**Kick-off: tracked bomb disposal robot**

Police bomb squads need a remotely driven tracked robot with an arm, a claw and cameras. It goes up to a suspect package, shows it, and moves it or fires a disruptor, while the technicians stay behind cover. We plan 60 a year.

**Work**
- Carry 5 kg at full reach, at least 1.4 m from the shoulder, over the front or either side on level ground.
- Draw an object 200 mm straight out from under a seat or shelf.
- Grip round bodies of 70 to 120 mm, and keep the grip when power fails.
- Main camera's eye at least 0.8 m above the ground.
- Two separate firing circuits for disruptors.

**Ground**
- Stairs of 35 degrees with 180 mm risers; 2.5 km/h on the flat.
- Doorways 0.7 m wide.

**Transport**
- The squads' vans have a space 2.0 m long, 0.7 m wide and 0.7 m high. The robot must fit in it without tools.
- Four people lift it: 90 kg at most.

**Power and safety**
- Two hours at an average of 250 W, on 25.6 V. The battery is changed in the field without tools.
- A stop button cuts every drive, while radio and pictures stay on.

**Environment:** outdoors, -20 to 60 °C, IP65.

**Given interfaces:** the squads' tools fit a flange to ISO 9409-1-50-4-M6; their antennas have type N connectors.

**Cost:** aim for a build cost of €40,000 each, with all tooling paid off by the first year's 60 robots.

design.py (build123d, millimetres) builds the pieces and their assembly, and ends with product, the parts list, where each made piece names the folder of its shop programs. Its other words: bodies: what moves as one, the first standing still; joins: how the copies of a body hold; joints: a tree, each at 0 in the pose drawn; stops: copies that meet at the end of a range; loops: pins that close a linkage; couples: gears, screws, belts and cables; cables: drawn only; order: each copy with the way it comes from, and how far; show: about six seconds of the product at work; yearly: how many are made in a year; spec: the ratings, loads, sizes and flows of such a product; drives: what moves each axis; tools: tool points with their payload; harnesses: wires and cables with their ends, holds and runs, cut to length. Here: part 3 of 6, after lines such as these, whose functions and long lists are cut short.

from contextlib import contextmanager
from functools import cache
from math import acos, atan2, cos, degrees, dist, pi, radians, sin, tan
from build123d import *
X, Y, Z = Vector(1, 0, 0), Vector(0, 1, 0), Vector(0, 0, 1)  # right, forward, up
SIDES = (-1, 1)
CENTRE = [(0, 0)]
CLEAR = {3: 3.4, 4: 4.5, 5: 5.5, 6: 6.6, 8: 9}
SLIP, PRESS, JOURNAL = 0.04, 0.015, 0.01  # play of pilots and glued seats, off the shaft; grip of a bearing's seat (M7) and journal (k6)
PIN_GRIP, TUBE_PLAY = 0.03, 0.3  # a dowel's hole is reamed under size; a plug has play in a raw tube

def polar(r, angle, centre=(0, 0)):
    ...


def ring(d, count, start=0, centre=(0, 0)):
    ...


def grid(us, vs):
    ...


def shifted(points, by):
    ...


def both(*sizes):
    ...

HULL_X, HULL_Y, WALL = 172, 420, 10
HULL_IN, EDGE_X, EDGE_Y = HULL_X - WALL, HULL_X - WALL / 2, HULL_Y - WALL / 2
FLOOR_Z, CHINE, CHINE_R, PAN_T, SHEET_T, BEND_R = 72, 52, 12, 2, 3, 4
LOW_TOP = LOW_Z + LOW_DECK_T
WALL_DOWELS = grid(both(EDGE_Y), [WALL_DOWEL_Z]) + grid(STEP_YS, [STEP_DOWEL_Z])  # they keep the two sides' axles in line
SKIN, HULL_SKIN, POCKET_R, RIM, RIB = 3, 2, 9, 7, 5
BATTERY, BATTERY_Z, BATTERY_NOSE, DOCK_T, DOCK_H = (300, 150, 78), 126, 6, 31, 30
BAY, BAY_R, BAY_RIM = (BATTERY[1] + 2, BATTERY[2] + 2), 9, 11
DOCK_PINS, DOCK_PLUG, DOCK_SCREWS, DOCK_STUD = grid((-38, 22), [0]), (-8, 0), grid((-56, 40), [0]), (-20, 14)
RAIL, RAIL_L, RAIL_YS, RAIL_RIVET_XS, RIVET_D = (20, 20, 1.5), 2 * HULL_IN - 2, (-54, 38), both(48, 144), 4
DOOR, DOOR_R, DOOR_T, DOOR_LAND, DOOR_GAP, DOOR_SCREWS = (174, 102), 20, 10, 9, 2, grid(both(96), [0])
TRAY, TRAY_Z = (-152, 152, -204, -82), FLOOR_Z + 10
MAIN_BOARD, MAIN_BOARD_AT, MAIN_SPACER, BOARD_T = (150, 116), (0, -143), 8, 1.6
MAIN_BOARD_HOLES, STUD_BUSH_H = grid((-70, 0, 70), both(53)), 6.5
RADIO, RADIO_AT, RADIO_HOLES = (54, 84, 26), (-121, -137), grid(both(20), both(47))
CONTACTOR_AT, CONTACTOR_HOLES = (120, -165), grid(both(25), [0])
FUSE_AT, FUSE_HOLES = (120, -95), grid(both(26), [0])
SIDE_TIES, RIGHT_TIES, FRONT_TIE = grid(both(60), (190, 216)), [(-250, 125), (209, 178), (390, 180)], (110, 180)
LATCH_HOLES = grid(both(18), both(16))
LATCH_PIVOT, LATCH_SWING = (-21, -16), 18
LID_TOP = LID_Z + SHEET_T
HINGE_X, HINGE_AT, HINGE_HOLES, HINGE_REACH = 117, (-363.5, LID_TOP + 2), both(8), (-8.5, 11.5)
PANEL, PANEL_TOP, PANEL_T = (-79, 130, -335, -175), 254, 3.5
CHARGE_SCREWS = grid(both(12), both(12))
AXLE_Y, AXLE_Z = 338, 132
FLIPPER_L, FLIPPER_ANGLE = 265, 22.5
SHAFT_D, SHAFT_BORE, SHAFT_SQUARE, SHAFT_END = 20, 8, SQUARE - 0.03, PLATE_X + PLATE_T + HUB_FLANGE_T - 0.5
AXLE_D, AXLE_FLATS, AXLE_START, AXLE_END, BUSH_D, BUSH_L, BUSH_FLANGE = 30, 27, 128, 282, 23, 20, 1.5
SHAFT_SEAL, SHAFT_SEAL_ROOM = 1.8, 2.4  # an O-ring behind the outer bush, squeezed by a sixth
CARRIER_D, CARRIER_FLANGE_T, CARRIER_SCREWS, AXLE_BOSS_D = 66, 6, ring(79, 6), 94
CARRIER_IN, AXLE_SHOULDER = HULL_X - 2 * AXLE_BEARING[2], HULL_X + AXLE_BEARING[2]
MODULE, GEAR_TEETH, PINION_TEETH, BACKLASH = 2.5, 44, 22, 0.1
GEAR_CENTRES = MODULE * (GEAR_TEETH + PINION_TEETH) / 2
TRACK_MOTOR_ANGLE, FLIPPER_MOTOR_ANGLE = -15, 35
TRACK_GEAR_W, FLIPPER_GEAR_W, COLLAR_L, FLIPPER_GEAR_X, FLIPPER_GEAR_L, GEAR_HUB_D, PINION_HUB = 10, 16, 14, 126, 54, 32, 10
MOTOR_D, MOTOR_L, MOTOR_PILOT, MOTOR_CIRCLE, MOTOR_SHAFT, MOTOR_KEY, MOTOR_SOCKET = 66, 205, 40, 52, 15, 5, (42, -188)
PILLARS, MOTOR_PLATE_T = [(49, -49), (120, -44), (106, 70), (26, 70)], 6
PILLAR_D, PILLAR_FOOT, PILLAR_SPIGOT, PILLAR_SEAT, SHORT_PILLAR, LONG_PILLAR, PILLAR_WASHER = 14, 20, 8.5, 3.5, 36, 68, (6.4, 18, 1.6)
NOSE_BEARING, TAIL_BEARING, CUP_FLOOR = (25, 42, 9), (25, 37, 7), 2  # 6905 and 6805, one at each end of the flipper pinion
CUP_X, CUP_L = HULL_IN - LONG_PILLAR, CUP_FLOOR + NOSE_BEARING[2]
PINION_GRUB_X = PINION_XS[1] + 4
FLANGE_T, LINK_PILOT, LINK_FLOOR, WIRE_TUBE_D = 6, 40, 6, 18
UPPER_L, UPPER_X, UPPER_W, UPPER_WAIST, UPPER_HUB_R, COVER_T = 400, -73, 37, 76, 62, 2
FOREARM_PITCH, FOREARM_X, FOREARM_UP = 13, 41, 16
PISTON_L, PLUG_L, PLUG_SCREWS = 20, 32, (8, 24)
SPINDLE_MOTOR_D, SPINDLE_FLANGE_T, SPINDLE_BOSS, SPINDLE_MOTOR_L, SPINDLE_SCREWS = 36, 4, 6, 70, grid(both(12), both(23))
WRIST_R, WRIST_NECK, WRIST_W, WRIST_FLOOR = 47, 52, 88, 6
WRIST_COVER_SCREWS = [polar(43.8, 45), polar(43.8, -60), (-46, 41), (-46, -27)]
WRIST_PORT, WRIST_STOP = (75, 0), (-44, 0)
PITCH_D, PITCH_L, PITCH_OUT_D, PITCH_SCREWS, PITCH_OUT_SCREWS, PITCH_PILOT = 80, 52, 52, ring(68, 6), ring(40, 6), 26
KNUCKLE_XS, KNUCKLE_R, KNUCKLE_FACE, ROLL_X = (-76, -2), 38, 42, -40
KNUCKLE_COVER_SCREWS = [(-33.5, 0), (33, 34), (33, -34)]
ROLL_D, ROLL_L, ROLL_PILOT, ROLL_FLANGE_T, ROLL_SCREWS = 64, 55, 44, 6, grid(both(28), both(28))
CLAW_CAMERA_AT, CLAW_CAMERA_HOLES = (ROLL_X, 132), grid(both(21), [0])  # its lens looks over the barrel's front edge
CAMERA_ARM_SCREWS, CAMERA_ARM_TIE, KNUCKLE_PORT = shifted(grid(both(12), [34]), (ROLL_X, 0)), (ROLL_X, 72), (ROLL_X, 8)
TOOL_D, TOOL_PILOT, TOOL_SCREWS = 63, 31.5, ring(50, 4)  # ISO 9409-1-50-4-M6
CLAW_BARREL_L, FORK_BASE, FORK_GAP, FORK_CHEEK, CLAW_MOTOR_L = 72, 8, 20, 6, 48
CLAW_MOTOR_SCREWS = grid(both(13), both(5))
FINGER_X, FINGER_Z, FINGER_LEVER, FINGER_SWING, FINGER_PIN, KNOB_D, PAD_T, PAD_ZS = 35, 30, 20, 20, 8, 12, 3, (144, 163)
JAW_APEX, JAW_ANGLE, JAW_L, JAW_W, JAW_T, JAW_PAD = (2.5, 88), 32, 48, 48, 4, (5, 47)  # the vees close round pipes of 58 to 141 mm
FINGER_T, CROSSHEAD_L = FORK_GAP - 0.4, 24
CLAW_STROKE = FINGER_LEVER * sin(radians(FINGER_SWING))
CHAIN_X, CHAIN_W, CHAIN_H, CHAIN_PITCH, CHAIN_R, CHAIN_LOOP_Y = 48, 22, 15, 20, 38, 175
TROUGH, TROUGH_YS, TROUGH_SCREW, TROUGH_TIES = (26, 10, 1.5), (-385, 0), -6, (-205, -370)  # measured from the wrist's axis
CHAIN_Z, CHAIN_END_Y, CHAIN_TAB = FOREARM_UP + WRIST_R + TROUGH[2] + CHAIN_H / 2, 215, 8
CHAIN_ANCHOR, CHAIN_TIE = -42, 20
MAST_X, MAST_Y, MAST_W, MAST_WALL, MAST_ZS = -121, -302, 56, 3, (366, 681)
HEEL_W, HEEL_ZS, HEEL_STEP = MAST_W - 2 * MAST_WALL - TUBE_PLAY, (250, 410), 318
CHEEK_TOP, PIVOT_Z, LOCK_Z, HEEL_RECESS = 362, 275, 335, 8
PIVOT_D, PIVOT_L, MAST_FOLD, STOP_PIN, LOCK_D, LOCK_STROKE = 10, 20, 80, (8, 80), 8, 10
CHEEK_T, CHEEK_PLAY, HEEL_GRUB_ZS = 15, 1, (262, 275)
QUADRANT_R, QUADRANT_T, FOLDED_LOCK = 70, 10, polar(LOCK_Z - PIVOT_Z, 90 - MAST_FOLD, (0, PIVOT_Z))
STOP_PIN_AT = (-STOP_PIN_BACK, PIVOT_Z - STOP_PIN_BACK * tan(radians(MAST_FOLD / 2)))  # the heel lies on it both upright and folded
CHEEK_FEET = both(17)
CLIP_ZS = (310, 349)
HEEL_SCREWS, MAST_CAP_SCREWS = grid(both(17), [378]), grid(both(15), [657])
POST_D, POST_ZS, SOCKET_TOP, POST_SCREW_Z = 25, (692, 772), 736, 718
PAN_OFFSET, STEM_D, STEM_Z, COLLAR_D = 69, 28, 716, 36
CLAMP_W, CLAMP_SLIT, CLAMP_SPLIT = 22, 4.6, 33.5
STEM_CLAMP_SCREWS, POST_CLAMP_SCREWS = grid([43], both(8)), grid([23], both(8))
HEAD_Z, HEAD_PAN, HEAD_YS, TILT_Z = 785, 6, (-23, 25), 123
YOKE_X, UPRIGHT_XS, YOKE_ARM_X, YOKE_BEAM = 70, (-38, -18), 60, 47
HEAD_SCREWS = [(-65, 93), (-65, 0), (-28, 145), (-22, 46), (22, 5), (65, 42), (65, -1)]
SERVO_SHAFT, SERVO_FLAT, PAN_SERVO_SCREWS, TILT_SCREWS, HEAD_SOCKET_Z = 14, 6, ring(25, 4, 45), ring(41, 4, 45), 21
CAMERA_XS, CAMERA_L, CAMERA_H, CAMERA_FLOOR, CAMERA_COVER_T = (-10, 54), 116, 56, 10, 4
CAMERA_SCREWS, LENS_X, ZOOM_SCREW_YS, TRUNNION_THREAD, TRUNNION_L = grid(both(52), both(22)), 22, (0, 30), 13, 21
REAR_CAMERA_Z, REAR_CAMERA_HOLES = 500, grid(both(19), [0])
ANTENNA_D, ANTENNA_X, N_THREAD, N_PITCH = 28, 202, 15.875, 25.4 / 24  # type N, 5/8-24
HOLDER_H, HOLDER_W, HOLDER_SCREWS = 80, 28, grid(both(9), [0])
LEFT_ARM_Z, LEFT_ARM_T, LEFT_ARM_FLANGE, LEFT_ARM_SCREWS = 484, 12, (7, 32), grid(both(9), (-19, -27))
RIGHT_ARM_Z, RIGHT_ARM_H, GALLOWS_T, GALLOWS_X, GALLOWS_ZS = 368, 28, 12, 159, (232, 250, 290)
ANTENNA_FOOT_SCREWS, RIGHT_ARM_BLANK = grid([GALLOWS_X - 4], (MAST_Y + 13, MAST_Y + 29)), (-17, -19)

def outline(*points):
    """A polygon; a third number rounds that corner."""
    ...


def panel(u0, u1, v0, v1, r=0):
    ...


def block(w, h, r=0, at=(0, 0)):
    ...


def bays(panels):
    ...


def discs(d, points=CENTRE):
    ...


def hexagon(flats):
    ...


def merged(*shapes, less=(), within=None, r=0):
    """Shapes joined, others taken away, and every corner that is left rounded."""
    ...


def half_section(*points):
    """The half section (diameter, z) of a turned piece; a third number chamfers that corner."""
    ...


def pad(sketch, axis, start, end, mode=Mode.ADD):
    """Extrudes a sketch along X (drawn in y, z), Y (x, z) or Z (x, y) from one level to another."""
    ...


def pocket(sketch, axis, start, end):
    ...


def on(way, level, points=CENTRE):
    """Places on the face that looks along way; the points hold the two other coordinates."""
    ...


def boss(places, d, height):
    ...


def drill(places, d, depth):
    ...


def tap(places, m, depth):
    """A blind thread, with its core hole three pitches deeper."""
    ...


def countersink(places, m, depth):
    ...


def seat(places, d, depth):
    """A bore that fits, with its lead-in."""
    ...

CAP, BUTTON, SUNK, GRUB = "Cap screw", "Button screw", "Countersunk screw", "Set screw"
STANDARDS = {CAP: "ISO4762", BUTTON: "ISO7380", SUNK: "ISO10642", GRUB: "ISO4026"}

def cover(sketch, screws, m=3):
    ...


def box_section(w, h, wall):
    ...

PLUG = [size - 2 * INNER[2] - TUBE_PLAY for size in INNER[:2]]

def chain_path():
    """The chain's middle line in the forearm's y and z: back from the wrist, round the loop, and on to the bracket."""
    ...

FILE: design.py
def energy_chain(keep, level):
    """The links above or below a level."""
    path = chain_path()
    count, x0, x1 = round(path.length / CHAIN_PITCH), CHAIN_X - CHAIN_W / 2, CHAIN_X + CHAIN_W / 2
    pins = [path @ (k / count) for k in range(count + 1)]
    links = [Pos((a + b) / 2) * Rot(0, 0, degrees(atan2((b - a).Y, (b - a).X))) for a, b in zip(pins, pins[1:])]
    cheeks = merged(*(link * block(CHAIN_PITCH + 4, CHAIN_H - 1, 5) for link in links))
    bars = merged(*(link * block(11, 2, 0, (0, v)) for link in links for v in both(CHAIN_H / 2 - 1)))
    with BuildPart() as p:
        pad(bars, X, x0 + 1, x1 - 1)
        pad(cheeks, X, x0, x0 + 4)
        pad(cheeks, X, x1 - 4, x1)
        for end in (pins[0], pins[-1]):
            floor = end.Y - CHAIN_H / 2
            pad(panel(x0 + 1, x1 - 1, end.X - 8, end.X + 2 * CHAIN_TAB), Z, floor, floor + 3)
            countersink(on(Z, floor + 3, [(CHAIN_X, end.X + CHAIN_TAB)]), 3, 3)
        split(bisect_by=Plane.XY.offset(CHAIN_Z + CHAIN_H / 2 + level), keep=keep)
    return p.part


@cache
def make_upper_energy_chain():
    return energy_chain(Keep.TOP, 0.3)


@cache
def make_lower_energy_chain():
    return energy_chain(Keep.BOTTOM, 0.2)


@cache
def make_chain_trough():
    """Carries the chain's lower run from the wrist to over the forearm tube at any stroke"""
    w, h, t = TROUGH
    with BuildPart() as p:
        pad(merged(panel(-w / 2, w / 2, 0, h), less=[panel(t - w / 2, w / 2 - t, t, h)]), Y, *TROUGH_YS)
        drill(on(Z, t, grid([0], (CHAIN_ANCHOR, TROUGH_SCREW))), CLEAR[3], t)
    return p.part


@cache
def make_chain_tie():
    w, top = TROUGH[0] / 2, TROUGH[2] + CHAIN_H
    with BuildPart() as p:
        pad(merged(panel(-w - 1, w + 1, -1, top + 1, 1), panel(w, w + 4, 10, 15), less=[panel(-w, w, 0, top)]), Y, -1.8, 1.8)
    return p.part


def wrist_outline():
    rounded = merged(discs(2 * WRIST_R), panel(-80, 0, -33, WRIST_R), r=11)
    return merged(rounded, within=panel(-WRIST_NECK, 60, -60, 60))

@cache
def make_wrist_block():
    end = -WRIST_NECK - PLUG_L
    with BuildPart() as p:
        pad(wrist_outline(), X, 0, WRIST_W)
        pad(block(*PLUG, 3, (FOREARM_X, 0)), Y, -WRIST_NECK, end)
        room = merged(discs(2 * (WRIST_R - SKIN)), panel(SKIN - WRIST_R, 0, 0, 35), less=[discs(7, WRIST_COVER_SCREWS[:2]), discs(12, [(TROUGH_SCREW, WRIST_R)])], r=8.5)
        pocket(room, X, WRIST_W, WRIST_FLOOR + 9)
        drill(on(X, WRIST_FLOOR + 9), PITCH_D + 0.2, 9)
        drill(on(-X, 0), PITCH_OUT_D + 4, WRIST_FLOOR)
        countersink(on(-X, 0, PITCH_SCREWS), 4, WRIST_FLOOR)
        tap(on(X, WRIST_W, WRIST_COVER_SCREWS), 3, 7)
        tap(on(-X, 0, [WRIST_STOP]), 5, 11.5)
        drill(on(-Y, end, [(FOREARM_X, 0)]), 18, PLUG_L)
        for side in SIDES:
            tap(on(Z * side, side * PLUG[1] / 2, [(FOREARM_X, -WRIST_NECK - y) for y in PLUG_SCREWS]), 5, 10.5)
        tap(on(Z, WRIST_R, [(CHAIN_X, CHAIN_ANCHOR)]), 3, 7)
        drill(on(Z, WRIST_R, [(CHAIN_X, TROUGH_SCREW)]), 3, 8)
        drill(on(Z, WRIST_R, [WRIST_PORT]), 12, 12)
    return p.part


@cache
def make_wrist_cover():
    return cover(wrist_outline(), WRIST_COVER_SCREWS)


@cache
def make_pitch_actuator():
    with BuildPart() as p:
        revolve(half_section((16.1, -PITCH_L), (PITCH_D, -PITCH_L, 1), (PITCH_D, 0, 1), (PITCH_OUT_D + 4 - SLIP, 0), (PITCH_OUT_D + 4 - SLIP, 4, 0.5),
                             (PITCH_OUT_D + 0.1, 4), (PITCH_OUT_D + 0.1, -15), (16.1, -15)), Axis.Z)
        drill(on(Z, 0, PITCH_SCREWS), 4, 10)
    return p.part


@cache
def make_pitch_output():
    face = WRIST_FLOOR - KNUCKLE_XS[1]
    with BuildPart() as p:
        revolve(half_section((13, -PITCH_L), (16, -PITCH_L), (16, -14.9), (PITCH_OUT_D, -14.9), (PITCH_OUT_D, face), (PITCH_PILOT - SLIP, face),
                             (PITCH_PILOT - SLIP, face + 3, 0.5), (13, face + 3, 1)), Axis.Z)
        drill(on(Z, face, PITCH_OUT_SCREWS), 4, 12)
    return p.part


def knuckle_outline(inset=0, end=KNUCKLE_FACE):
    r = KNUCKLE_R - inset
    return merged(discs(2 * r), panel(0, end, -r, r), within=panel(-50, end, -50, 50))


@cache
def make_knuckle():
    x0, x1 = KNUCKLE_XS
    with BuildPart() as p:
        pad(knuckle_outline(), X, x0, x1)
        pocket(merged(knuckle_outline(SKIN, KNUCKLE_FACE - 15), less=[discs(8, KNUCKLE_COVER_SCREWS)], r=8.5), X, x0, x1 - LINK_FLOOR)
        seat(on(X, x1), PITCH_PILOT, LINK_FLOOR)
        drill(on(X, x1, PITCH_OUT_SCREWS), CLEAR[4], LINK_FLOOR)
        tap(on(-X, x0, KNUCKLE_COVER_SCREWS), 3, 7)
        seat(on(Y, KNUCKLE_FACE, [(ROLL_X, 0)]), ROLL_PILOT, 20)
        tap(on(Y, KNUCKLE_FACE, [(ROLL_X + x, z) for x, z in ROLL_SCREWS]), 4, 11.5)
        tap(on(Z, KNUCKLE_R, CAMERA_ARM_SCREWS), 4, 8.5)
        drill(on(Z, KNUCKLE_R, [KNUCKLE_PORT]), 12, 8)
    return p.part


@cache
def make_knuckle_cover():
    return cover(knuckle_outline(), KNUCKLE_COVER_SCREWS)


@cache
def make_camera_arm():
    x, y = CLAW_CAMERA_AT
    with BuildPart() as p:
        pad(merged(block(36, 20, 0, (x, 32)), panel(x - 12, x + 12, 32, y), block(52, 20, 0, (x, y)), r=2.5), Z, 0, SHEET_T)
        drill(on(Z, SHEET_T, CAMERA_ARM_SCREWS), CLEAR[4], SHEET_T)
        drill(on(Z, SHEET_T, shifted(CLAW_CAMERA_HOLES, CLAW_CAMERA_AT)), 3, SHEET_T)
    return p.part


@cache
def make_roll_actuator():
    with BuildPart() as p:
        pad(block(68, 68, 6), Z, 0, ROLL_FLANGE_T)
        revolve(half_section((0, -3), (ROLL_PILOT - SLIP, -3, 0.5), (ROLL_PILOT - SLIP, 1), (ROLL_D, 1), (ROLL_D, ROLL_L - 13, 0.5), (0, ROLL_L - 13)), Axis.Z)
        drill(on(Z, ROLL_L), 40.1, 35)
        drill(on(Z, ROLL_L), 12.5, ROLL_L + 3)
        drill(on(Z, ROLL_FLANGE_T, ROLL_SCREWS), CLEAR[4], ROLL_FLANGE_T)
    return p.part


@cache
def make_roll_output():
    with BuildPart() as p:
        revolve(half_section((12, -34.9), (40, -34.9), (40, -12.5), (TOOL_D, -12.5, 0.5), (TOOL_D, 0, 0.5), (TOOL_PILOT, 0), (TOOL_PILOT, -5), (12, -5)), Axis.Z)
        drill(on(Z, 0, TOOL_SCREWS), 6, 12)
        drill(on(Z, 0, [polar(25, 45)]), 6, 7)
    return p.part


@cache
def make_slip_ring():
    with BuildPart() as p:
        revolve(half_section((0, -2), (16, -2), (16, 0), (12.5 - SLIP, 0), (12.5 - SLIP, 20), (6.1, 20), (6.1, 4), (0, 4)), Axis.Z)
    return p.part


@cache
def make_slip_ring_rotor():
    with BuildPart() as p:
        revolve(half_section((0, 4.1), (6, 4.1), (6, 24), (12 - SLIP, 24), (12 - SLIP, 30, 0.5), (0, 30)), Axis.Z)
    return p.part


# ---- Claw. z is the roll axis.


@cache
def make_claw_barrel():
    pilot, length = TOOL_PILOT - SLIP, CLAW_BARREL_L
    with BuildPart() as p:
        revolve(half_section((24, -3, 0.5), (pilot, -3, 0.5), (pilot, 0), (TOOL_D, 0, 0.5), (TOOL_D, length, 0.5),
                             (SPINDLE_MOTOR_D + 0.2, length, 0.5), (SPINDLE_MOTOR_D + 0.2, 3), (24, 3)), Axis.Z)
        drill(on(Z, length, TOOL_SCREWS), 7.5, length)
        drill(on(Z, length, ring(50, 4, 30) + ring(50, 4, 60)), 9, length - 4)
    return p.part


@cache
def make_claw_fork():
    x, y, top = FINGER_X + 10, FORK_GAP / 2 + FORK_CHEEK, FINGER_Z + 10
    with BuildPart() as p:
        pad(outline((-x, 0), (x, 0), (x, top, 10), (-x, top, 10)), Y, -y, y)
        pad(merged(discs(TOOL_D), block(2 * x + 20, 2 * y), r=6.5) & block(2 * x, 2 * TOOL_D), Z, 0, FORK_BASE)
        pocket(block(2 * x, FORK_GAP), Z, FORK_BASE, top)
        drill(on(Y, y, grid(both(FINGER_X), [FINGER_Z])), FINGER_PIN - PIN_GRIP, 2 * y)
        drill(on(Z, FORK_BASE, TOOL_SCREWS), CLEAR[6], FORK_BASE)
        seat(on(-Z, 0), 18, FORK_BASE)
        countersink(on(Z, FORK_BASE, CLAW_MOTOR_SCREWS), 3, FORK_BASE)
    return p.part


CLAW_SPINDLE_END = FINGER_Z + CROSSHEAD_L / 2 + CLAW_STROKE


@cache
def make_claw_motor():
    with BuildPart() as p:
        boss(on(-Z, 0), SPINDLE_MOTOR_D - SLIP, CLAW_MOTOR_L)
        boss(on(Z, 0), 18 - SLIP, SPINDLE_BOSS)
        drill(on(Z, SPINDLE_BOSS), 10.06, 22)
        drill(on(Z, 0, CLAW_MOTOR_SCREWS), 3, 10)
    return p.part


@cache
def make_claw_lead_screw():
    with BuildPart() as p:
        revolve(half_section((0, -15.9), (10, -15.9), (10, CLAW_SPINDLE_END, 0.5), (0, CLAW_SPINDLE_END)), Axis.Z)
        drill(on(Z, CLAW_SPINDLE_END), 4, 10)
    return p.part


@cache
def make_crosshead():
    """A nut whose notches take the fingers' tails."""
    with BuildPart() as p:
        pad(block(38, CROSSHEAD_L, 1), Y, -FINGER_T / 2, FINGER_T / 2)
        pocket(merged(*(block(20, KNOB_D + 0.1, 3.5, (x, 0)) for x in both(18.5))), Y, -FINGER_T / 2, FINGER_T / 2)
        drill(on(Z, CROSSHEAD_L / 2), 10, CROSSHEAD_L)
    return p.part


def jaw_outline(depth):
    """The vee, from its face to depth behind it."""
    heel, toe = (polar(JAW_L, side * (90 + JAW_ANGLE), JAW_APEX) for side in SIDES)
    back = polar(depth / cos(radians(JAW_ANGLE)), 0, JAW_APEX)
    return [toe, (*JAW_APEX, 6.5), heel, polar(depth, -JAW_ANGLE, heel), (*back, 6.5 + depth), polar(depth, JAW_ANGLE, toe)]


@cache
def make_finger():
    """Drawn shut, about its pivot. A wide vee hooks round pipes and shells; the flat tip takes small things."""
    grip, (_, apex, heel, _, back, _) = PAD_T - FINGER_X, jaw_outline(2 * JAW_T)
    toe = polar((JAW_APEX[0] - grip) / sin(radians(JAW_ANGLE)), 90 + JAW_ANGLE, JAW_APEX)
    tail = Rot(0, 0, FINGER_SWING) * merged(discs(KNOB_D, [(-FINGER_LEVER, 0)]), panel(-FINGER_LEVER, 0, -4, 4), discs(18), r=4.2)
    blade = outline((8, 0), (8, 16, 12), (-12, 47, 8), back, (grip + 6, toe[1] + 2, 12), (grip + 5, PAD_ZS[1], 3), (grip, PAD_ZS[1]), toe, apex, heel, (-4, 16, 8), (-4, 0))
    with BuildPart() as p:
        pad(merged(tail, blade), Y, -FINGER_T / 2, FINGER_T / 2)
        for root in ((-4, 0, 8), (8, 0, 4)):
            fillet(p.edges().filter_by(Axis.Y).sort_by_distance(root)[0], 4.2)
        pad(outline(*jaw_outline(JAW_T)), Y, -JAW_W / 2, JAW_W / 2)
        drill(on(Y, FINGER_T / 2), FINGER_PIN + 0.05, FINGER_T)
    return p.part


@cache
def make_jaw_pad():
    with BuildPart() as p:
        pad(panel(-JAW_W / 2, JAW_W / 2, *JAW_PAD, 1), X, -PAD_T, 0)
    return p.part


@cache
def make_finger_pad():
    with BuildPart() as p:
        pad(panel(-FINGER_T / 2, FINGER_T / 2, *PAD_ZS, 1), X, -FINGER_X, PAD_T - FINGER_X)
    return p.part


# ---- Mast. Its pieces are drawn about the mast's axis, at their height above the floor.


@cache
def make_mast_cheek():
    w = MAST_W / 2
    with BuildPart() as p:
        pad(outline((-w, LOW_TOP), (w, LOW_TOP), (w, CHEEK_TOP, 12), (-w, CHEEK_TOP, 8)), X, -CHEEK_T / 2, CHEEK_T / 2)
        drill(on(X, CHEEK_T / 2, [(0, PIVOT_Z)]), PIVOT_D + 0.1, CHEEK_T)
        drill(on(X, CHEEK_T / 2, [(0, LOCK_Z)]), 16, CHEEK_T)
        drill(on(X, CHEEK_T / 2, [STOP_PIN_AT]), STOP_PIN[0] - PIN_GRIP, CHEEK_T)
        tap(on(-Z, LOW_TOP, grid([0], CHEEK_FEET)), 6, 12)
        tap(on(-Y, -w, grid([0], CLIP_ZS)), 4, 8.5)
    return p.part


@cache
def make_mast_heel():
    """Its quadrant has the hole that locks the mast folded."""
    w = HEEL_W / 2
    quadrant = merged(discs(2 * QUADRANT_R, [(0, PIVOT_Z)]), within=panel(0, QUADRANT_R, PIVOT_Z - 1, HEEL_ZS[1]))
    with BuildPart() as p:
        pad(block(HEEL_W, HEEL_W), Z, *HEEL_ZS)
        pad(merged(quadrant, panel(0, w, *HEEL_ZS), r=8.5), X, -w, QUADRANT_T - w)
        pocket(outline((-w, HEEL_ZS[0]), (HEEL_RECESS - w, HEEL_ZS[0]), (HEEL_RECESS - w, HEEL_STEP, 5.5), (-w, HEEL_STEP)), X, -w, w)  # its corner is round
        pocket(bays([(HEEL_RECESS + 4 - w, w - 4, PIVOT_Z + 19, MAST_ZS[0] - 5)]), X, w, QUADRANT_T - w)
        pocket(block(42, 42, POCKET_R), Z, HEEL_ZS[1], HEEL_ZS[1] - 24)
        drill(on(Z, HEEL_ZS[1]), 22, 45)
        drill(on(-X, -w, [(0, LOCK_Z), FOLDED_LOCK]), LOCK_D + 0.2, QUADRANT_T)
        tap(on(-Y, HEEL_RECESS - w, grid([0], HEEL_GRUB_ZS)), 6, 8.5)
        for side in SIDES:
            tap(on(X * side, side * w, [(0, PIVOT_Z)]), 8, 16)
            tap(on(Y * side, side * w, HEEL_SCREWS), 6, 11)
    return p.part


@cache
def make_mast_tube():
    w = MAST_W / 2
    with BuildPart() as p:
        pad(box_section(MAST_W, MAST_W, MAST_WALL), Z, *MAST_ZS)
        drill(on(Y, w, HEEL_SCREWS), CLEAR[6], MAST_W)
        drill(on(Y, w, MAST_CAP_SCREWS), CLEAR[4], MAST_W)
        drill(on(-Y, -w, [(x, REAR_CAMERA_Z + z) for x, z in REAR_CAMERA_HOLES]), 3, MAST_WALL)
        drill(on(-X, -w, [(y, LEFT_ARM_Z + z) for y, z in LEFT_ARM_SCREWS]), 3, MAST_WALL)
    return p.part


POST_SCREWS = [at for way in (-X, -Y, X) for at in on(way, COLLAR_D / 2 * sum(way), [(0, POST_SCREW_Z)])]


@cache
def make_mast_cap():
    top = MAST_ZS[1]
    with BuildPart() as p:
        pad(block(HEEL_W, HEEL_W, 3), Z, top - 32, top)
        pad(block(MAST_W, MAST_W, MAST_WALL), Z, top, top + 4)
        boss(on(Z, top), COLLAR_D, SOCKET_TOP - top)
        seat(on(Z, SOCKET_TOP), POST_D + 0.2, SOCKET_TOP - POST_ZS[0])
        pocket(block(42, 23, POCKET_R), Z, top - 32, top)
        drill(POST_SCREWS, 5, 8)
        for side in SIDES:
            tap(on(Y * side, side * HEEL_W / 2, MAST_CAP_SCREWS), 4, 8.5)
    return p.part


@cache
def make_mast_post():
    with BuildPart() as p:
        pad(merged(discs(POST_D), less=[discs(POST_D - 8)]), Z, *POST_ZS)
    return p.part


@cache
def make_head_clamp():
    """Two slit collars on one web; each has its own jaw, which two screws draw shut on the post or the pan stem."""
    h, w, slit, stem = (POST_ZS[1] - SOCKET_TOP) / 2, CLAMP_W / 2, CLAMP_SLIT / 2, [(PAN_OFFSET, 0)]
    with BuildPart() as p:
        pad(merged(discs(COLLAR_D, CENTRE + stem), panel(0, PAN_OFFSET, -w, w), r=5.5), Z, -h, h)
        pocket(merged(discs(POST_D), discs(STEM_D, stem), panel(0, PAN_OFFSET, -slit, slit), panel(CLAMP_SPLIT - slit, CLAMP_SPLIT + slit, 0, w)), Z, -h, h)
        for way, level, screws in ((Y, w, POST_CLAMP_SCREWS), (-Y, -w, STEM_CLAMP_SCREWS)):
            drill(on(way, level, screws), CLEAR[5], w)
            drill(on(way, level, screws), 5, CLAMP_W)
    return p.part


@cache
def make_pan_stem():
    foot = STEM_Z - HEAD_Z
    with BuildPart() as p:
        revolve(half_section((0, foot), (STEM_D, foot, 2), (STEM_D, -1, 0.5), (0, -1)), Axis.Z)
        seat(on(Z, -1), SERVO_SHAFT, -foot)
        tap(on(-Z, foot), 16, 11)
        drill(on(Y, STEM_D / 2, [(0, -8)]), 5, 10)
    return p.part


# ---- Camera head, drawn about the pan axis; the camera about the tilt axis


def yoke_corners(inset=0):
    (left, right), x, k = UPRIGHT_XS, YOKE_X - inset, inset
    return [(-x, k - 5), (-27 - k / 2, k - 5), (-22 - k / 2, k), (22 + k / 4, k), (40 + k / 4, k - 6), (x, k - 6), (x, YOKE_BEAM - k),
            (right - k, YOKE_BEAM - k), (right - k, 150 - k), (left + k, 150 - k), (left + k, 98 - k), (-x, 98 - k)]


def yoke_outline(arm=False):
    radii = (3, 3, 6.5, 6.5, 6.5, 3, 3, 6.5, 3, 3, 6.5, 3)
    corners = [(*corner, r) for corner, r in zip(yoke_corners(), radii)]
    if arm:
        corners[6:7] = [(YOKE_X, TILT_Z + 14, 2), (YOKE_ARM_X, TILT_Z + 14, 2), (YOKE_ARM_X, YOKE_BEAM, 6.5)]
    return outline(*corners)


@cache
def make_head_yoke():
    (back, front), (left, right), tilt = HEAD_YS, UPRIGHT_XS, [(0, TILT_Z)]
    room = outline((-60, 3, 5.5), (18, 3, 5.5), (18, 10, 1), (60, 10, 5.5), (60, 44, 5.5), (-14, 44, 5.5), (-18, 41, 2), (-28, 41, 3),
                   (-28, 52, 3), (-21, 60, 5.5), (-21, 140, 5.5), (-35, 140, 5.5), (-35, 95, 8), (-55, 95, 5.5), (-67, 82, 5.5), (-67, 11, 5.5))
    with BuildPart() as p:
        pad(yoke_outline(arm=True), Y, back, front)
        pocket(room, Y, back, front - SKIN)
        pocket(panel(YOKE_ARM_X - 10, YOKE_X, YOKE_BEAM + 7, 150), Y, back, -12)
        tap(on(-Y, back, HEAD_SCREWS), 3, 7)
        drill(on(-Z, 0), SERVO_SHAFT + 2, SKIN)
        countersink(on(-Z, 0, PAN_SERVO_SCREWS), 3, SKIN)
        drill(on(-X, left, tilt), 30, right - left)
        drill(on(-X, left, [(y, TILT_Z + z) for y, z in TILT_SCREWS]), 3, 8)
        drill(on(X, YOKE_X, tilt), 12.2, YOKE_X - YOKE_ARM_X)
        drill(on(X, YOKE_X, [(0, HEAD_SOCKET_Z)]), 10, 12)
    return p.part


@cache
def make_head_cover():
    with BuildPart() as p:
        pad(yoke_outline(), Y, 0, COVER_T)
        pad(outline((-14, 0), (14, 0), (14, 24, 11), (-14, 24, 11)), Y, 0, -1)
        drill(on(Y, COVER_T, HEAD_SCREWS), CLEAR[3], COVER_T)
    return p.part


@cache
def make_pan_servo():
    with BuildPart() as p:
        revolve(half_section((SERVO_SHAFT + 0.06, 0), (33, 0, 2.5), (33, -20, 1), (SERVO_SHAFT + 0.06, -20)), Axis.Z)
        drill(on(Z, 0, PAN_SERVO_SCREWS), 3, 7)
    return p.part


@cache
def make_tilt_servo():
    with BuildPart() as p:
        revolve(half_section((0, -18), (34, -18, 4), (34, 0), (30 - SLIP, 0), (30 - SLIP, 24, 1),
                             (SERVO_SHAFT + 0.06, 24), (SERVO_SHAFT + 0.06, 0), (0, 0)), Axis.Z)
        pad(block(36, 36, 4), Z, -3, 0)
        drill(on(Z, 0, TILT_SCREWS), CLEAR[3], 3)
    return p.part


@cache
def make_servo_shaft():
    """The hollow output of either servo, with a flat for a set screw."""
    with BuildPart() as p:
        revolve(half_section((8, -19.9, 0.5), (SERVO_SHAFT - 0.02, -19.9), (SERVO_SHAFT - 0.02, 17, 0.5), (8, 17, 0.5)), Axis.Z)
        pocket(panel(-7, 7, SERVO_FLAT, 8), Z, 6, 17)
    return p.part


@cache
def make_camera_housing():
    (x0, x1), y, z = CAMERA_XS, CAMERA_L / 2, CAMERA_H / 2
    with BuildPart() as p:
        pad(block(CAMERA_L, CAMERA_H, 8), X, x0, x1)
        pocket(merged(panel(SKIN - y, y - 5, SKIN - z, z - SKIN), less=[discs(10, CAMERA_SCREWS)], r=6.5), X, x0 + CAMERA_FLOOR, x1)
        pocket(bays([(-46, -12, -22, 22), (12, 46, -22, 22)]), X, x0 + SKIN, x1)
        seat(on(-X, x0), SERVO_SHAFT, CAMERA_FLOOR)
        drill(on(-Z, -z, [(x0 + CAMERA_FLOOR / 2, 0)]), 5, z - 5)
        tap(on(X, x1, CAMERA_SCREWS), 3, 7)
        drill(on(Y, y, [(LENS_X, 0)]), 30, 14)
        drill(on(Y, y, [(LENS_X, 0)]), 42, 2.5)
        countersink(on(-Z, -z, grid([LENS_X], ZOOM_SCREW_YS)), 3, SKIN)
    return p.part


@cache
def make_camera_cover():
    with BuildPart() as p:
        pad(block(CAMERA_L, CAMERA_H, 8), X, 0, CAMERA_COVER_T)
        countersink(on(X, CAMERA_COVER_T, CAMERA_SCREWS), 3, CAMERA_COVER_T)
        boss(on(-X, 0), 20, TRUNNION_THREAD - CAMERA_COVER_T)
        drill(on(X, CAMERA_COVER_T), 10, TRUNNION_THREAD)
    return p.part


@cache
def make_trunnion():
    """The camera's second pivot; the cable runs through it."""
    with BuildPart() as p:
        revolve(half_section((5.5, -TRUNNION_THREAD, 0.5), (10, -TRUNNION_THREAD, 0.8), (10, -3), (8, -3), (8, 0), (12, 0),
                             (12, 13), (16, 13), (16, TRUNNION_L, 1), (5.5, TRUNNION_L, 0.5)), Axis.Z)
        pocket(merged(block(20, 20), less=[block(14, 20)]), Z, 15, TRUNNION_L)
    return p.part


# ---- Antenna brackets, drawn about the antenna's axis; the foot at its place on the robot


@cache
def make_antenna_holder():
    with BuildPart() as p:
        pad(outline((-15, 0), (21, 0), (21, HOLDER_H, 2), (-15, HOLDER_H), (-15, HOLDER_H - 6), (13, HOLDER_H - 6, 5.5), (13, 10, 5.5), (-15, 10)),
            Y, -HOLDER_W / 2, HOLDER_W / 2)
        drill(on(Z, HOLDER_H), N_THREAD, 8)
        drill(on(-Z, 0), 5.5, 10)
        drill(on(-Z, 0, HOLDER_SCREWS), 4, 12)
    return p.part


@cache
def make_left_antenna_arm():
    root, t, (flange, drop) = ANTENNA_X + MAST_X - MAST_W / 2, LEFT_ARM_T, LEFT_ARM_FLANGE
    with BuildPart() as p:
        pad(outline((-22, 0, 3), (-22, -t, 3), (root - flange, -t, 3.5), (root - flange, -drop), (root, -drop), (root, 0)), Y, -HOLDER_W / 2, HOLDER_W / 2)
        drill(on(Z, 0), 5.5, t)
        drill(on(Z, 0, HOLDER_SCREWS), CLEAR[4], t)
        drill(on(X, root, LEFT_ARM_SCREWS), CLEAR[3], flange)
    return p.part


@cache
def make_right_antenna_arm():
    x, foot, h = GALLOWS_X - ANTENNA_X, LOW_TOP + 1 - RIGHT_ARM_Z, RIGHT_ARM_H
    with BuildPart() as p:
        pad(outline((x - 11, foot), (x + 11, foot), (x + 11, -h, 8), (21, -h, 5), (21, 0), (x - 11, 0, 5)), Y, -GALLOWS_T / 2, GALLOWS_T / 2)
        drill(on(Z, 0), 5.5, h)
        drill(on(Z, 0, HOLDER_SCREWS), CLEAR[4], h)
        drill(on(Y, GALLOWS_T / 2, [(x + 3, z - RIGHT_ARM_Z) for z in GALLOWS_ZS]), CLEAR[5], GALLOWS_T)
        drill(on(Y, GALLOWS_T / 2, [RIGHT_ARM_BLANK]), 4, GALLOWS_T)
    return p.part


@cache
def make_antenna_foot():
    y = MAST_Y + GALLOWS_T / 2
    with BuildPart() as p:
        pad(outline((y, LOW_TOP), (y + 30, LOW_TOP), (y + 30, 250, 10), (y + 16, 300, 3), (y, 300)), X, GALLOWS_X - 11, GALLOWS_X + 9)
        tap(on(-Y, y, grid([GALLOWS_X + 3], GALLOWS_ZS)), 5, 10)
        tap(on(-Z, LOW_TOP, ANTENNA_FOOT_SCREWS), 6, 12)
    return p.part


# ---- Bought units


@cache
def make_battery():
    """z runs out of the bay from its chamfered nose, which mates with the dock; a grip is sunk in its outer end"""
    length, w, h = BATTERY
    groove = FLOOR_Z + RAIL[1] - BATTERY_Z
    with BuildPart() as p:
        pad(block(w, h, BAY_R), Z, 0, length)
        chamfer(p.edges().group_by(Axis.Z)[0], BATTERY_NOSE)
        pocket(merged(*(panel(y - RAIL[0] / 2 - 1, y + RAIL[0] / 2 + 1, -h, groove) for y in RAIL_YS)), Z, 0, length)
        pocket(block(37, 17, 3, DOCK_PLUG), Z, 0, 13)
        drill(on(-Z, 0, DOCK_PINS), 10.4, 22)
        pocket(block(110, 32, 8, (0, 18)), Z, length, length - 24)
        pad(block(110, 8, 0, (0, 30)), Z, length, length - 6)
    return p.part


@cache
def make_battery_dock():
    """Its guide pins find the pack before the floating contacts meet"""
    with BuildPart() as p:
        pad(block(110, 20, 5, DOCK_PLUG), Z, 0, 4)
        pad(block(80, DOCK_H, 4, DOCK_PLUG), Z, 0, DOCK_T)
        pad(block(36, 16, 3, DOCK_PLUG), Z, DOCK_T, DOCK_T + 12)
        boss(on(Z, DOCK_T, DOCK_PINS), 10, 20)
        chamfer(p.edges().group_by(Axis.Z)[-1], 3)
        boss(on(Y, DOCK_H / 2, [DOCK_STUD]) + on(-Y, -DOCK_H / 2, [DOCK_STUD]), 5, 10)
        drill(on(Z, 4, DOCK_SCREWS), CLEAR[5], 4)
    return p.part


@cache
def make_main_board():
    with BuildPart() as p:
        pad(block(*MAIN_BOARD), Z, 0, BOARD_T)
        drill(on(Z, BOARD_T, MAIN_BOARD_HOLES), 3.2, BOARD_T)
    return p.part


@cache
def make_radio():
    w, d, h = RADIO
    with BuildPart() as p:
        pad(block(w, d + 20, 3), Z, 0, 3)
        pad(block(w, d, 3), Z, 3, h)
        pocket(merged(*(block(3, 44, 0, (x, 4)) for x in both(9, 15, 21))), Z, h - 4, h)
        boss(on(Z, h, grid(both(14), [-32])), 6.3, 8)
        drill(on(Z, 3, RADIO_HOLES), CLEAR[3], 3)
    return p.part


@cache
def make_contactor():
    with BuildPart() as p:
        pad(block(60, 16, 6), Z, 0, 3)
        boss(on(Z, 0), 40, 46)
        boss(on(Z, 46, grid([0], both(10))), 5, 10)
        drill(on(Z, 3, CONTACTOR_HOLES), CLEAR[4], 3)
    return p.part


@cache
def make_main_fuse():
    with BuildPart() as p:
        pad(block(62, 20, 4), Z, 0, 3)
        pad(block(42, 20, 2), Z, 3, 16)
        pad(block(14, 12, 1), Z, 16, 22)
        boss(on(Z, 16, grid(both(15), [0])), 5, 10)
        drill(on(Z, 3, FUSE_HOLES), CLEAR[4], 3)
    return p.part


@cache
def make_forearm_fuse():
    with BuildPart() as p:
        pad(block(34, 12, 2), Z, 0, 6)
        pad(block(14, 6, 1), Z, 6, 17)
    return p.part


@cache
def make_rubber_mount():
    with BuildPart() as p:
        boss(on(Z, 0), 10, TRAY_Z - FLOOR_Z)
        drill(on(-Z, 0) + on(Z, TRAY_Z - FLOOR_Z), 3, 4.5)
    return p.part


def panel_fitting(m, depth, *head):
    """A fitting that screws into a panel at z = 0; head is its half section outside."""
    revolve(half_section((0, -depth), (m, -depth, 0.5), (m, 0), *head, (0, head[-1][1])), Axis.Z)


@cache
def make_stop_button():
    with BuildPart() as p:
        panel_fitting(16, 18, (20, 0), (20, 14), (29, 14, 1), (29, 22, 3))
        pad(block(32, 32, 5), Z, 0, 10)
    return p.part


@cache
def make_key_switch():
    with BuildPart() as p:
        panel_fitting(16, 18, (20, 0), (20, 4, 1.5))
        pad(outline((-3, 3), (3, 3), (9, 14, 3), (6, 24, 3), (-6, 24, 3), (-9, 14, 3)), X, -1.2, 1.2)
        drill(on(X, 1.2, [(0, 18)]), 5, 2.4)
    return p.part


@cache
def make_charge_socket():
    with BuildPart() as p:
        panel_fitting(16, 14, (20, 0), (20, 6), (24, 6), (24, 16, 1.5), (6, 16), (6, 19, 1))
        pad(block(32, 32, 4), Z, 0, 2.5)
        drill(on(Z, 2.5, CHARGE_SCREWS), CLEAR[3], 2.5)
    return p.part


@cache
def make_firing_post():
    with BuildPart() as p:
        panel_fitting(8, 14, (14, 0), (14, 5), (7, 5), (7, 8), (14, 8), (12, 25, 1))
    return p.part


@cache
def make_mast_socket():
    with BuildPart() as p:
        panel_fitting(16, 8, (12, 0), (12, 13, 0.5))
        pad(hexagon(18), Z, 0, 4)
    return p.part


CORD_L, CORD_D, CORD_PLUG_L = STEM_Z - PANEL_TOP - 10, 5.5, 42


@cache
def make_cord_plug():
    with BuildPart() as p:
        revolve(half_section((12, 0), (16, 0), (16, 28), (9, 28), (9, CORD_PLUG_L, 1.5), (0, CORD_PLUG_L), (0, 8), (12, 8)), Axis.Z)
    return p.part


@cache
def make_coiled_cord():
    """A retractile cord with moulded M12 plugs."""
    foot, turns, pitch, r = 180, 26, 8.5, 8.5
    with BuildPart() as p:
        with BuildLine():
            coil = Helix(pitch, turns * pitch, r, center=(0, 0, foot))
        with BuildSketch(Plane(origin=coil @ 0, z_dir=coil % 0)):
            RegularPolygon(2.8, 8)
        sweep(is_frenet=True)
        for end, coil_end in ((CORD_PLUG_L + 0.2, foot), (CORD_L - 20, foot + turns * pitch)):
            pad(discs(CORD_D), Z, end, coil_end)
            boss(on(X, -3.5, [(0, coil_end)]), 7.5, r + 7.5)
        with Locations(*on(-Z, CORD_L)):
            add(make_cord_plug())
    return p.part


@cache
def make_head_socket():
    with BuildPart() as p:
        panel_fitting(10, 11, (14, 0), (14, 3), (11, 3), (11, 6), (14, 6), (14, 16, 1), (8, 16), (8, 21))
    return p.part


@cache
def make_camera_plug():
    with BuildPart() as p:
        boss(on(Z, 0), 14, 14)
        with Locations(*on(Y, 0, [(0, 8)])):
            Cone(5.5, 3, 32, align=(Align.CENTER, Align.CENTER, Align.MIN))
        drill(on(-Z, 0), 8, 5)
    return p.part


@cache
def make_front_camera():
    with BuildPart() as p:
        panel_fitting(20, 26, (30, 0), (30, 9, 2), (16, 9), (14, 7))
    return p.part


@cache
def make_speaker():
    with BuildPart() as p:
        panel_fitting(20, 16, (52, 0), (52, 14, 3))
        drill(on(Z, 14, ring(16, 6) + ring(32, 12)), 4, 2)
    return p.part


@cache
def make_vent():
    with BuildPart() as p:
        panel_fitting(12, 9, (16, 0), (16, 7, 1.5))
    return p.part


@cache
def make_zoom_camera():
    floor = SKIN - CAMERA_H / 2
    with BuildPart() as p:
        pad(panel(-16, 16, floor, 17, 3), Y, -14, 38)
        boss(on(Y, 38), 28, 14)
        drill(on(-Z, floor, grid([0], ZOOM_SCREW_YS)), 3, 7)
    return p.part


@cache
def make_camera_window():
    with BuildPart() as p:
        boss(on(Z, 0), 40, 2)
    return p.part


@cache
def make_claw_camera():
    with BuildPart() as p:
        pad(block(50, 14, 4), Z, 0, 3)
        pad(block(32, 18, 4, (0, 9)), Y, -12, 24)
        boss(on(Y, 24, [(0, 9)]), 15, 4)
        drill(on(Y, 28, [(0, 9)]), 10, 2)
        drill(on(Z, 3, CLAW_CAMERA_HOLES), CLEAR[3], 3)
    return p.part


REAR_LENS = Pos(0, -48, -38) * Rot(100, 0, 0)


@cache
def make_rear_camera():
    """A bullet camera on its own swivel foot."""
    with BuildPart() as p:
        pad(block(50, 16, 5), Y, 0, -3)
        pad(outline((0, -8), (-14, -8), (-14, -20), (-34, -20), (-34, 12, 10), (0, 8)), X, -9, 9)
        boss(on(X, -14, [(-23, 2)]), 12, 28)
        boss([REAR_LENS * Pos(0, 0, -42)], 44, 45)
        drill([REAR_LENS * Pos(0, 0, 3)], 40, 3)
        boss([REAR_LENS], 22, 2.5)
        drill([REAR_LENS * Pos(0, 0, 2.5)], 12, 1.5)
        drill(on(-Y, -3, REAR_CAMERA_HOLES), CLEAR[3], 3)
    return p.part


@cache
def make_rear_lamp():
    with BuildPart() as p:
        pad(merged(discs(39.8), less=[discs(26)]), Z, 0, 1)
        boss(on(Z, 1, ring(33, 12)), 5, 1.5)
    return p.part


@cache
def make_antenna(length):
    with BuildPart() as p:
        revolve(half_section((N_THREAD, 0), (ANTENNA_D, 0, 0.5), (ANTENNA_D, length, 1.5), (0, length), (0, 10), (N_THREAD, 10)), Axis.Z)
    return p.part


@cache
def make_antenna_base(height):
    with BuildPart() as p:
        revolve(half_section((0, -44), (6, -44), (6, -36), (12, -34), (12, -20), (9, -20), (9, -7), (N_THREAD, -6), (N_THREAD, 0),
                             (ANTENNA_D, 0, 0.5), (ANTENNA_D, height, 0.5), (N_THREAD, height), (N_THREAD, height + 9, 0.5), (0, height + 9)), Axis.Z)
    return p.part


@cache
def make_draw_latch():
    with BuildPart() as p:
        pad(block(46, 44, 4), Y, 0, -2)
        for side in SIDES:
            pad(outline((-1, -22), (-1, 10), (-12, 6, 4), (-25, -12, 3), (-25, -22, 3)), X, side * 10.2, side * 11.7)
        boss(on(X, -12.5, [LATCH_PIVOT]), 4, 25)
        drill(on(-Y, -2, LATCH_HOLES), CLEAR[4], 2)
    return p.part


@cache
def make_latch_lever():
    """Pulls the lid's keeper down."""
    with BuildPart() as p:
        pad(outline((-10, -20), (-6, 30, 3), (-23, 36), (-23, 45), (-18, 45), (-18, 48), (-26, 48, 2), (-26, -22, 10), (-18, -55, 2), (-13, -55, 2)), X, -10, 10)
        drill(on(X, 10, [LATCH_PIVOT]), 4.1, 20)
    return p.part


@cache
def make_latch_catch():
    with BuildPart() as p:
        pad(outline((-26, -6), (-26, 6), (-29, 6, 1), (-31, -6, 1)), X, -5, 5)
    return p.part


def hinge_leaf(leaf):
    """About the hinge's pin: the lid's leaf (0), or the deck's (1), which is cranked down to it."""
    reach, floor = HINGE_REACH[leaf], (LID_TOP, LOW_TOP)[leaf] - HINGE_AT[1]
    with BuildPart() as p:
        if leaf:
            pad(panel(-13, 13, -2, reach + 5, 2), Z, floor, floor + 2)
            for side in SIDES:
                pad(merged(discs(5), panel(-2, 2, floor, 0)), X, side * 6.1, side * 11)
            boss(on(X, -11), 2.5, 22)
        else:
            pad(panel(-13, 13, reach - 5, -3.5, 2), Z, floor, floor + 2)
            pad(merged(discs(5), panel(-4, 0, floor, 0), less=[discs(2.56)]), X, -6, 6)
        countersink(on(Z, floor + 2, grid(HINGE_HOLES, [reach])), 3, 2)
    return p.part


@cache
def make_lid_hinge():
    return hinge_leaf(1)


@cache
def make_lid_hinge_leaf():
    return hinge_leaf(0)


@cache
def make_lock_barrel():
    with BuildPart() as p:
        pad(hexagon(17), Z, 0, 5)
        revolve(half_section((0, -15), (16, -15, 1), (16, 0), (14, 0), (14, 20, 0.5), (0, 20)), Axis.Z)
        drill(on(-Z, -15), LOCK_D + 0.06, 15 + LOCK_STROKE)
        drill(on(Z, 20), 6.1, 20)
    return p.part

@cache
def make_lock_pin():
    """The barrel's spring pushes it into the heel."""
    tip = 0.5 - CHEEK_T - LOCK_STROKE
    with BuildPart() as p:
        revolve(half_section((0, tip), (LOCK_D, tip, 1), (LOCK_D, 0), (6, 0), (6, 20), (14, 20), (14, 26), (7, 26), (7, 37, 1), (0, 37)), Axis.Z)
        pad(block(12, 50, 5), Z, 22, 34)
    return p.part


@cache
def make_pivot_screw():
    with BuildPart() as p:
        revolve(half_section((0, -13), (8, -13, 0.8), (8, 0), (PIVOT_D, 0), (PIVOT_D, PIVOT_L), (16, PIVOT_L), (16, PIVOT_L + 7, 0.8), (0, PIVOT_L + 7)), Axis.Z)
        pocket(hexagon(5), Z, PIVOT_L + 3, PIVOT_L + 7)
    return p.part


@cache
def make_cable_clip():
    """A P-clip about its screw; the cable runs along y."""
    with BuildPart() as p:
        pad(merged(panel(-5, 12, 0, 1.2), discs(6.4, [(12, 3.2)]), less=[discs(4, [(12, 3.2)])]), Y, -5, 5)
        drill(on(Z, 1.2), CLEAR[4], 1.2)
    return p.part


@cache
def make_tie_mount():
    with BuildPart() as p:
        pad(block(19, 19, 2), Z, 0, 1.5)
        pad(merged(panel(-5, 5, 1, 5), less=[panel(-2.5, 2.5, 1.5, 3.5)]), Y, -3, 3)
    return p.part


# ---- Assembly. Each copy is placed on its body in the order in which it is fitted.

PLACES, BODIES, JOINS, SCREWS, TIES, BENCHES = {}, {"hull": []}, [], {}, {}, [[]]
JOINTS, STOPS, LOOPS, COUPLES, DRIVES = [], [], [], [], []
FLIP = Rot(180, 0, 0)


def point(frame, *at):
    return [round(c, 6) for c in (frame * Pos(*at)).position]


def heading(frame, way):
    return [round(c, 9) for c in (frame * Pos(way)).position - frame.position]


class Link:
    """A body, with a frame in which pieces are placed on it."""

    def __init__(self, body, frame=Location()):
        self.body, self.frame = body, frame

    def place(self, piece, at=Location()):
        PLACES.setdefault(piece, []).append(self.frame * at)
        name = f"{piece}-{len(PLACES[piece])}"
        BODIES.setdefault(self.body, []).append(name)
        return name

    def put(self, piece, at=Location(), way=Z, join=None, **how):
        """Fits a copy at each place; way is where it comes from, in the piece's own axes."""
        steps, names = {}, []
        for place in at if isinstance(at, list) else [at]:
            names.append(self.place(piece, place))
            steps.setdefault(tuple(heading(self.frame * place, way)), []).append(names[-1])
            if join:
                JOINS.append([names[-1], *join])
        for source, copies in steps.items():
            step(copies, list(source), **how)
        return names[0]

    def screws(self, kind, m, length, places, black=False):
        """Cap screws are of class 12.9 with a zinc flake coat, the others stainless. The thread lock also seals their holes."""
        piece, finish = f"{kind} M{m}x{length}, {'black, ' * black}thread lock", "blackened steel" if black else "zinc steel" if kind == CAP else "stainless steel"
        SCREWS[piece] = {"bought": f"{STANDARDS[kind]} M{m}x{length}", "finish": finish}
        return self.put(piece, places, travel=length + 5)

    def ties(self, base, names, places, way=Z):
        for name, at in zip(names, places):
            TIES[name] = self.put("Tie mount", at, way, join=(base, "glue"), travel=30)

    def hinge(self, name, parent, axis=Z, kind="hinge", **more):
        JOINTS.append({"name": name, "type": kind, "on": parent.body, "moves": self.body, "at": point(self.frame, 0, 0, 0), "axis": heading(self.frame, axis), **more})


def step(copies, source, travel=80, **how):
    BENCHES[-1].append({"put": copies, **({} if {"in_place", "path"} & set(how) else {"from": source, "travel": travel}), **how})


@contextmanager
def group(name, frame, way=Z, travel=150, **how):
    BENCHES.append([])
    yield
    steps = BENCHES.pop()
    BENCHES[-1].append({"group": name, "steps": steps})
    step([f"@{name}"], heading(frame, way), travel, **how)


def unit(frame, way, *parts, **how):
    """Fits the parts (piece, link, place in frame) of one bought unit together."""
    names = [Link(link.body, frame).place(piece, *at) for piece, link, *at in parts]
    step(names, heading(frame, way), **how)
    return names


def bearing(kind, frame, way, housing, outside, inside, join="press"):
    outer, inner = unit(frame, way, (f"{kind} bearing outer ring", outside), (f"{kind} bearing inner ring", inside))
    JOINS.append([outer, housing, join])
    return inner


def drive(joint, by, rated, peak, speed, brake=True):
    DRIVES.append({"joint": joint, "by": by, "rated": rated, "peak": peak, "speed": speed, "brake": brake})


def bed(copy, *others):
    JOINS.extend([copy, other, "glue"] for other in others)


def latest(piece, count=1):
    return [f"{piece}-{len(PLACES[piece]) - k}" for k in range(count)]


def up(z):
    return Pos(0, 0, z)


def face(way, level, at=(0, 0)):
    return on(way, level, [at])[0]


hull, dock = Link("hull"), Link("hull", face(X, -HULL_IN, (0, BATTERY_Z)))
SIDE_NAME, END_NAME = {-1: "left", 1: "right"}, {-1: "rear", 1: "front"}
CORNER = {}


def axle_frame(side, end):
    """z runs outward along the axle and x toward the hull's middle; y points up or down, as the sign says."""
    return Plane(origin=(0, end * AXLE_Y, AXLE_Z), x_dir=Y * -end, z_dir=X * side).location, -side * end


def fit_axle(side, end):
    """The axle is pressed into the outboard bearing, whose inner ring stands on a tube that reaches through the carrier's empty seat.
    The inboard bearing follows under a dolly that bears on both its rings, with the axle's flange on the anvil, so no press loads a ball."""
    frame, sign = axle_frame(side, end)
    name, driven = f"{SIDE_NAME[side]} {END_NAME[end]}", side == end
    fixed, axle = Link("hull", frame), Link(f"{name} axle", frame * Rot(0, 0, sign * TRACK_MOTOR_ANGLE))
    corner = CORNER[side, end] = {"axle": axle, "joint": f"{SIDE_NAME[side]} {'track' if driven else 'idler'}"}
    axle.hinge(corner["joint"], hull, Z * -side)
    with group(f"{name} carrier", frame):
        carrier = fixed.put("Axle carrier", up(HULL_X))
        outboard = bearing("Axle", frame * up(HULL_X), Z, carrier, hull, axle)
        fixed.put("Axle seal", up(AXLE_SHOULDER), join=(carrier, "press"))
    bed(f"{SIDE_NAME[side].capitalize()} side plate-1", carrier)
    fixed.screws(CAP, 5, 16, on(Z, HULL_X + CARRIER_FLANGE_T, CARRIER_SCREWS))
    with group(f"{name} axle", frame):
        corner["shaft"] = axle.put("Axle", up(AXLE_SHOULDER))
        axle.put("Shaft seal", up(AXLE_END - BUSH_L - SHAFT_SEAL_ROOM / 2))
        axle.put("Shaft bush", up(AXLE_END), join=(corner["shaft"], "press"))
    inboard = bearing("Axle", frame * up(CARRIER_IN), -Z, carrier, hull, axle)
    JOINS.extend([inner, corner["shaft"], "press"] for inner in (outboard, inboard))
    corner["gear"] = axle.put("Track gear" if driven else "Axle collar", up(CARRIER_IN - COLLAR_L), -Z)
    axle.put("Circlip", up(CARRIER_IN - COLLAR_L - 1.6), -Z, join=(corner["shaft"], "snap"))
    axle.put("Shaft bush", up(AXLE_START) * FLIP, join=(corner["shaft"], "press"))


def fit_flipper_pinion(shaft, cup, wall):
    """Both bearings are pressed on at the bench, by their inner rings, with the pinion's other end on the anvil. Their outer rings
    then slide into cup and side plate in a medium-strength retaining compound, which lets go when warmed."""
    with group(shaft.body, shaft.frame, travel=80):
        pinion = shaft.put("Flipper pinion")
        for kind, level, way, housing in (("nose", CUP_X + CUP_FLOOR, -Z, cup), ("tail", HULL_IN, Z, wall)):
            JOINS.append([bearing(f"Pinion {kind}", shaft.frame * up(level), way, housing, hull, shaft, "glue"), pinion, "press"])
    return pinion


def fit_motor(side, end):
    """The track motors lie at opposite corners, the flipper motors at the other two. All teeth run in open-gear grease."""
    (frame, sign), for_track, wall = axle_frame(side, end), side == end, f"{SIDE_NAME[side].capitalize()} side plate-1"
    if for_track:
        kind, joint, pillar_kind, length, angle, gear_angle, socket = "Track", f"{SIDE_NAME[side]} track", "Short", SHORT_PILLAR, TRACK_MOTOR_ANGLE, TRACK_MOTOR_ANGLE, 45
    else:
        kind, joint, pillar_kind, length, angle, gear_angle, socket = "Flipper", f"{END_NAME[end]} flippers", "Long", LONG_PILLAR, FLIPPER_MOTOR_ANGLE, FLIPPER_ANGLE, 0
    fixed, posts, plate = Link("hull", frame), [(u, sign * v) for u, v in PILLARS], HULL_IN - length - MOTOR_PLATE_T
    motor = Link("hull", frame * Pos(*polar(GEAR_CENTRES, sign * angle)) * Rot(0, 0, sign * socket))
    mesh = angle + 180 + 180 / PINION_TEETH + (angle - gear_angle) * GEAR_TEETH / PINION_TEETH
    shaft = Link(f"{joint} pinion", motor.frame * Rot(0, 0, sign * (mesh - socket)))
    shaft.hinge(shaft.body, hull, Z * (-side if for_track else 1))
    fixed.put(f"{pillar_kind} pillar", on(-Z, HULL_IN, posts))
    bed(wall, *latest(f"{pillar_kind} pillar", len(posts)))
    fixed.screws(BUTTON, 6, 20, on(Z, HULL_X, posts))
    with group(f"{joint} motor", frame, -Z):
        fixed.put("Motor plate", up(plate + MOTOR_PLATE_T / 2) * Rot(90 - 90 * sign, 0, 0))
        parts = [motor.place(f"{kind} gearmotor", up(plate)), shaft.place(f"{kind} gearmotor shaft", up(plate))]
        step(parts, heading(frame, -Z))
        if for_track:
            motor.screws(BUTTON, 5, 16, on(Z, plate + MOTOR_PLATE_T, ring(MOTOR_CIRCLE, 4, 45)))
            small = shaft.put("Track pinion", up(start := CARRIER_IN - COLLAR_L - 1))
            shaft.screws(GRUB, 5, 6, on(Y, MOTOR_SHAFT / 2 + 6, [(0, start + TRACK_GEAR_W + 2 + PINION_HUB / 2)]))
        else:
            cup = motor.put("Bearing cup", up(CUP_X))
            motor.screws(BUTTON, 5, 25, on(Z, CUP_X + CUP_L, ring(MOTOR_CIRCLE, 4, 45)))
            small = fit_flipper_pinion(shaft, cup, wall)
            shaft.screws(GRUB, 5, 6, on(Y, MOTOR_SHAFT / 2 + 6, [(0, PINION_GRUB_X)]))
    for pair, way in ((posts[:2], Y * sign), (posts[2:], Y * -sign)):
        fixed.put("Pillar washer", on(-Z, plate, pair), way)
    fixed.screws(BUTTON, 6, 16, on(-Z, plate - PILLAR_WASHER[2], posts))
    if for_track:
        drive(joint, parts, 30, 60, 432)
    else:
        drive(joint, parts, 160, 200, 15)
    COUPLES.append({"follows": shaft.body, "drive": joint, "ratio": -GEAR_TEETH / PINION_TEETH, "between": [small, CORNER[side, end]["gear"]]})


def fit_side(side):
    plate = hull.put(f"{SIDE_NAME[side].capitalize()} side plate")
    hull.put("Hull dowel", on(X * -side, side * (HULL_X - 0.5), WALL_DOWELS), join=(plate, "press"))
    if side > 0:
        hull.put("Blind nut", on(-X, HULL_IN, shifted(DOOR_SCREWS, (0, BATTERY_Z))), join=(plate, "press"))
    else:
        dock.put("Battery dock")
        dock.screws(BUTTON, 5, 12, on(Z, 4, DOCK_SCREWS))
    for end in SIDES:
        fit_axle(side, end)
        if side != end:
            fit_flipper_shaft(end)
        fit_motor(side, end)
    names = [f"{SIDE_NAME[side]} {end} {level}" for end in END_NAME.values() for level in ("lower", "upper")] + ["rear drive", "front drive", "front corner"] * (side > 0)
    hull.ties(plate, names, on(X * -side, side * (HULL_X - HULL_SKIN), SIDE_TIES + RIGHT_TIES))


def fit_flipper_shaft(end):
    frame, _ = axle_frame(-end, end)
    flippers = Link(f"{END_NAME[end]} flippers", frame * Rot(0, 0, FLIPPER_ANGLE))
    flippers.hinge(flippers.body, hull, range=[-FLIPPER_ANGLE, 270 - FLIPPER_ANGLE])
    with group(f"{flippers.body} shaft", frame, -Z, 250):
        flippers.put("Flipper shaft")
        flippers.put("Shaft key", up(FLIPPER_GEAR_X - FLIPPER_GEAR_L / 2), X)
        CORNER[-end, end]["gear"] = flippers.put("Flipper gear", up(FLIPPER_GEAR_X), travel=240)
        flippers.screws(GRUB, 5, 6, on(Y, SHAFT_D / 2 + 6, [(0, FLIPPER_GEAR_X + 8 - FLIPPER_GEAR_L)]))
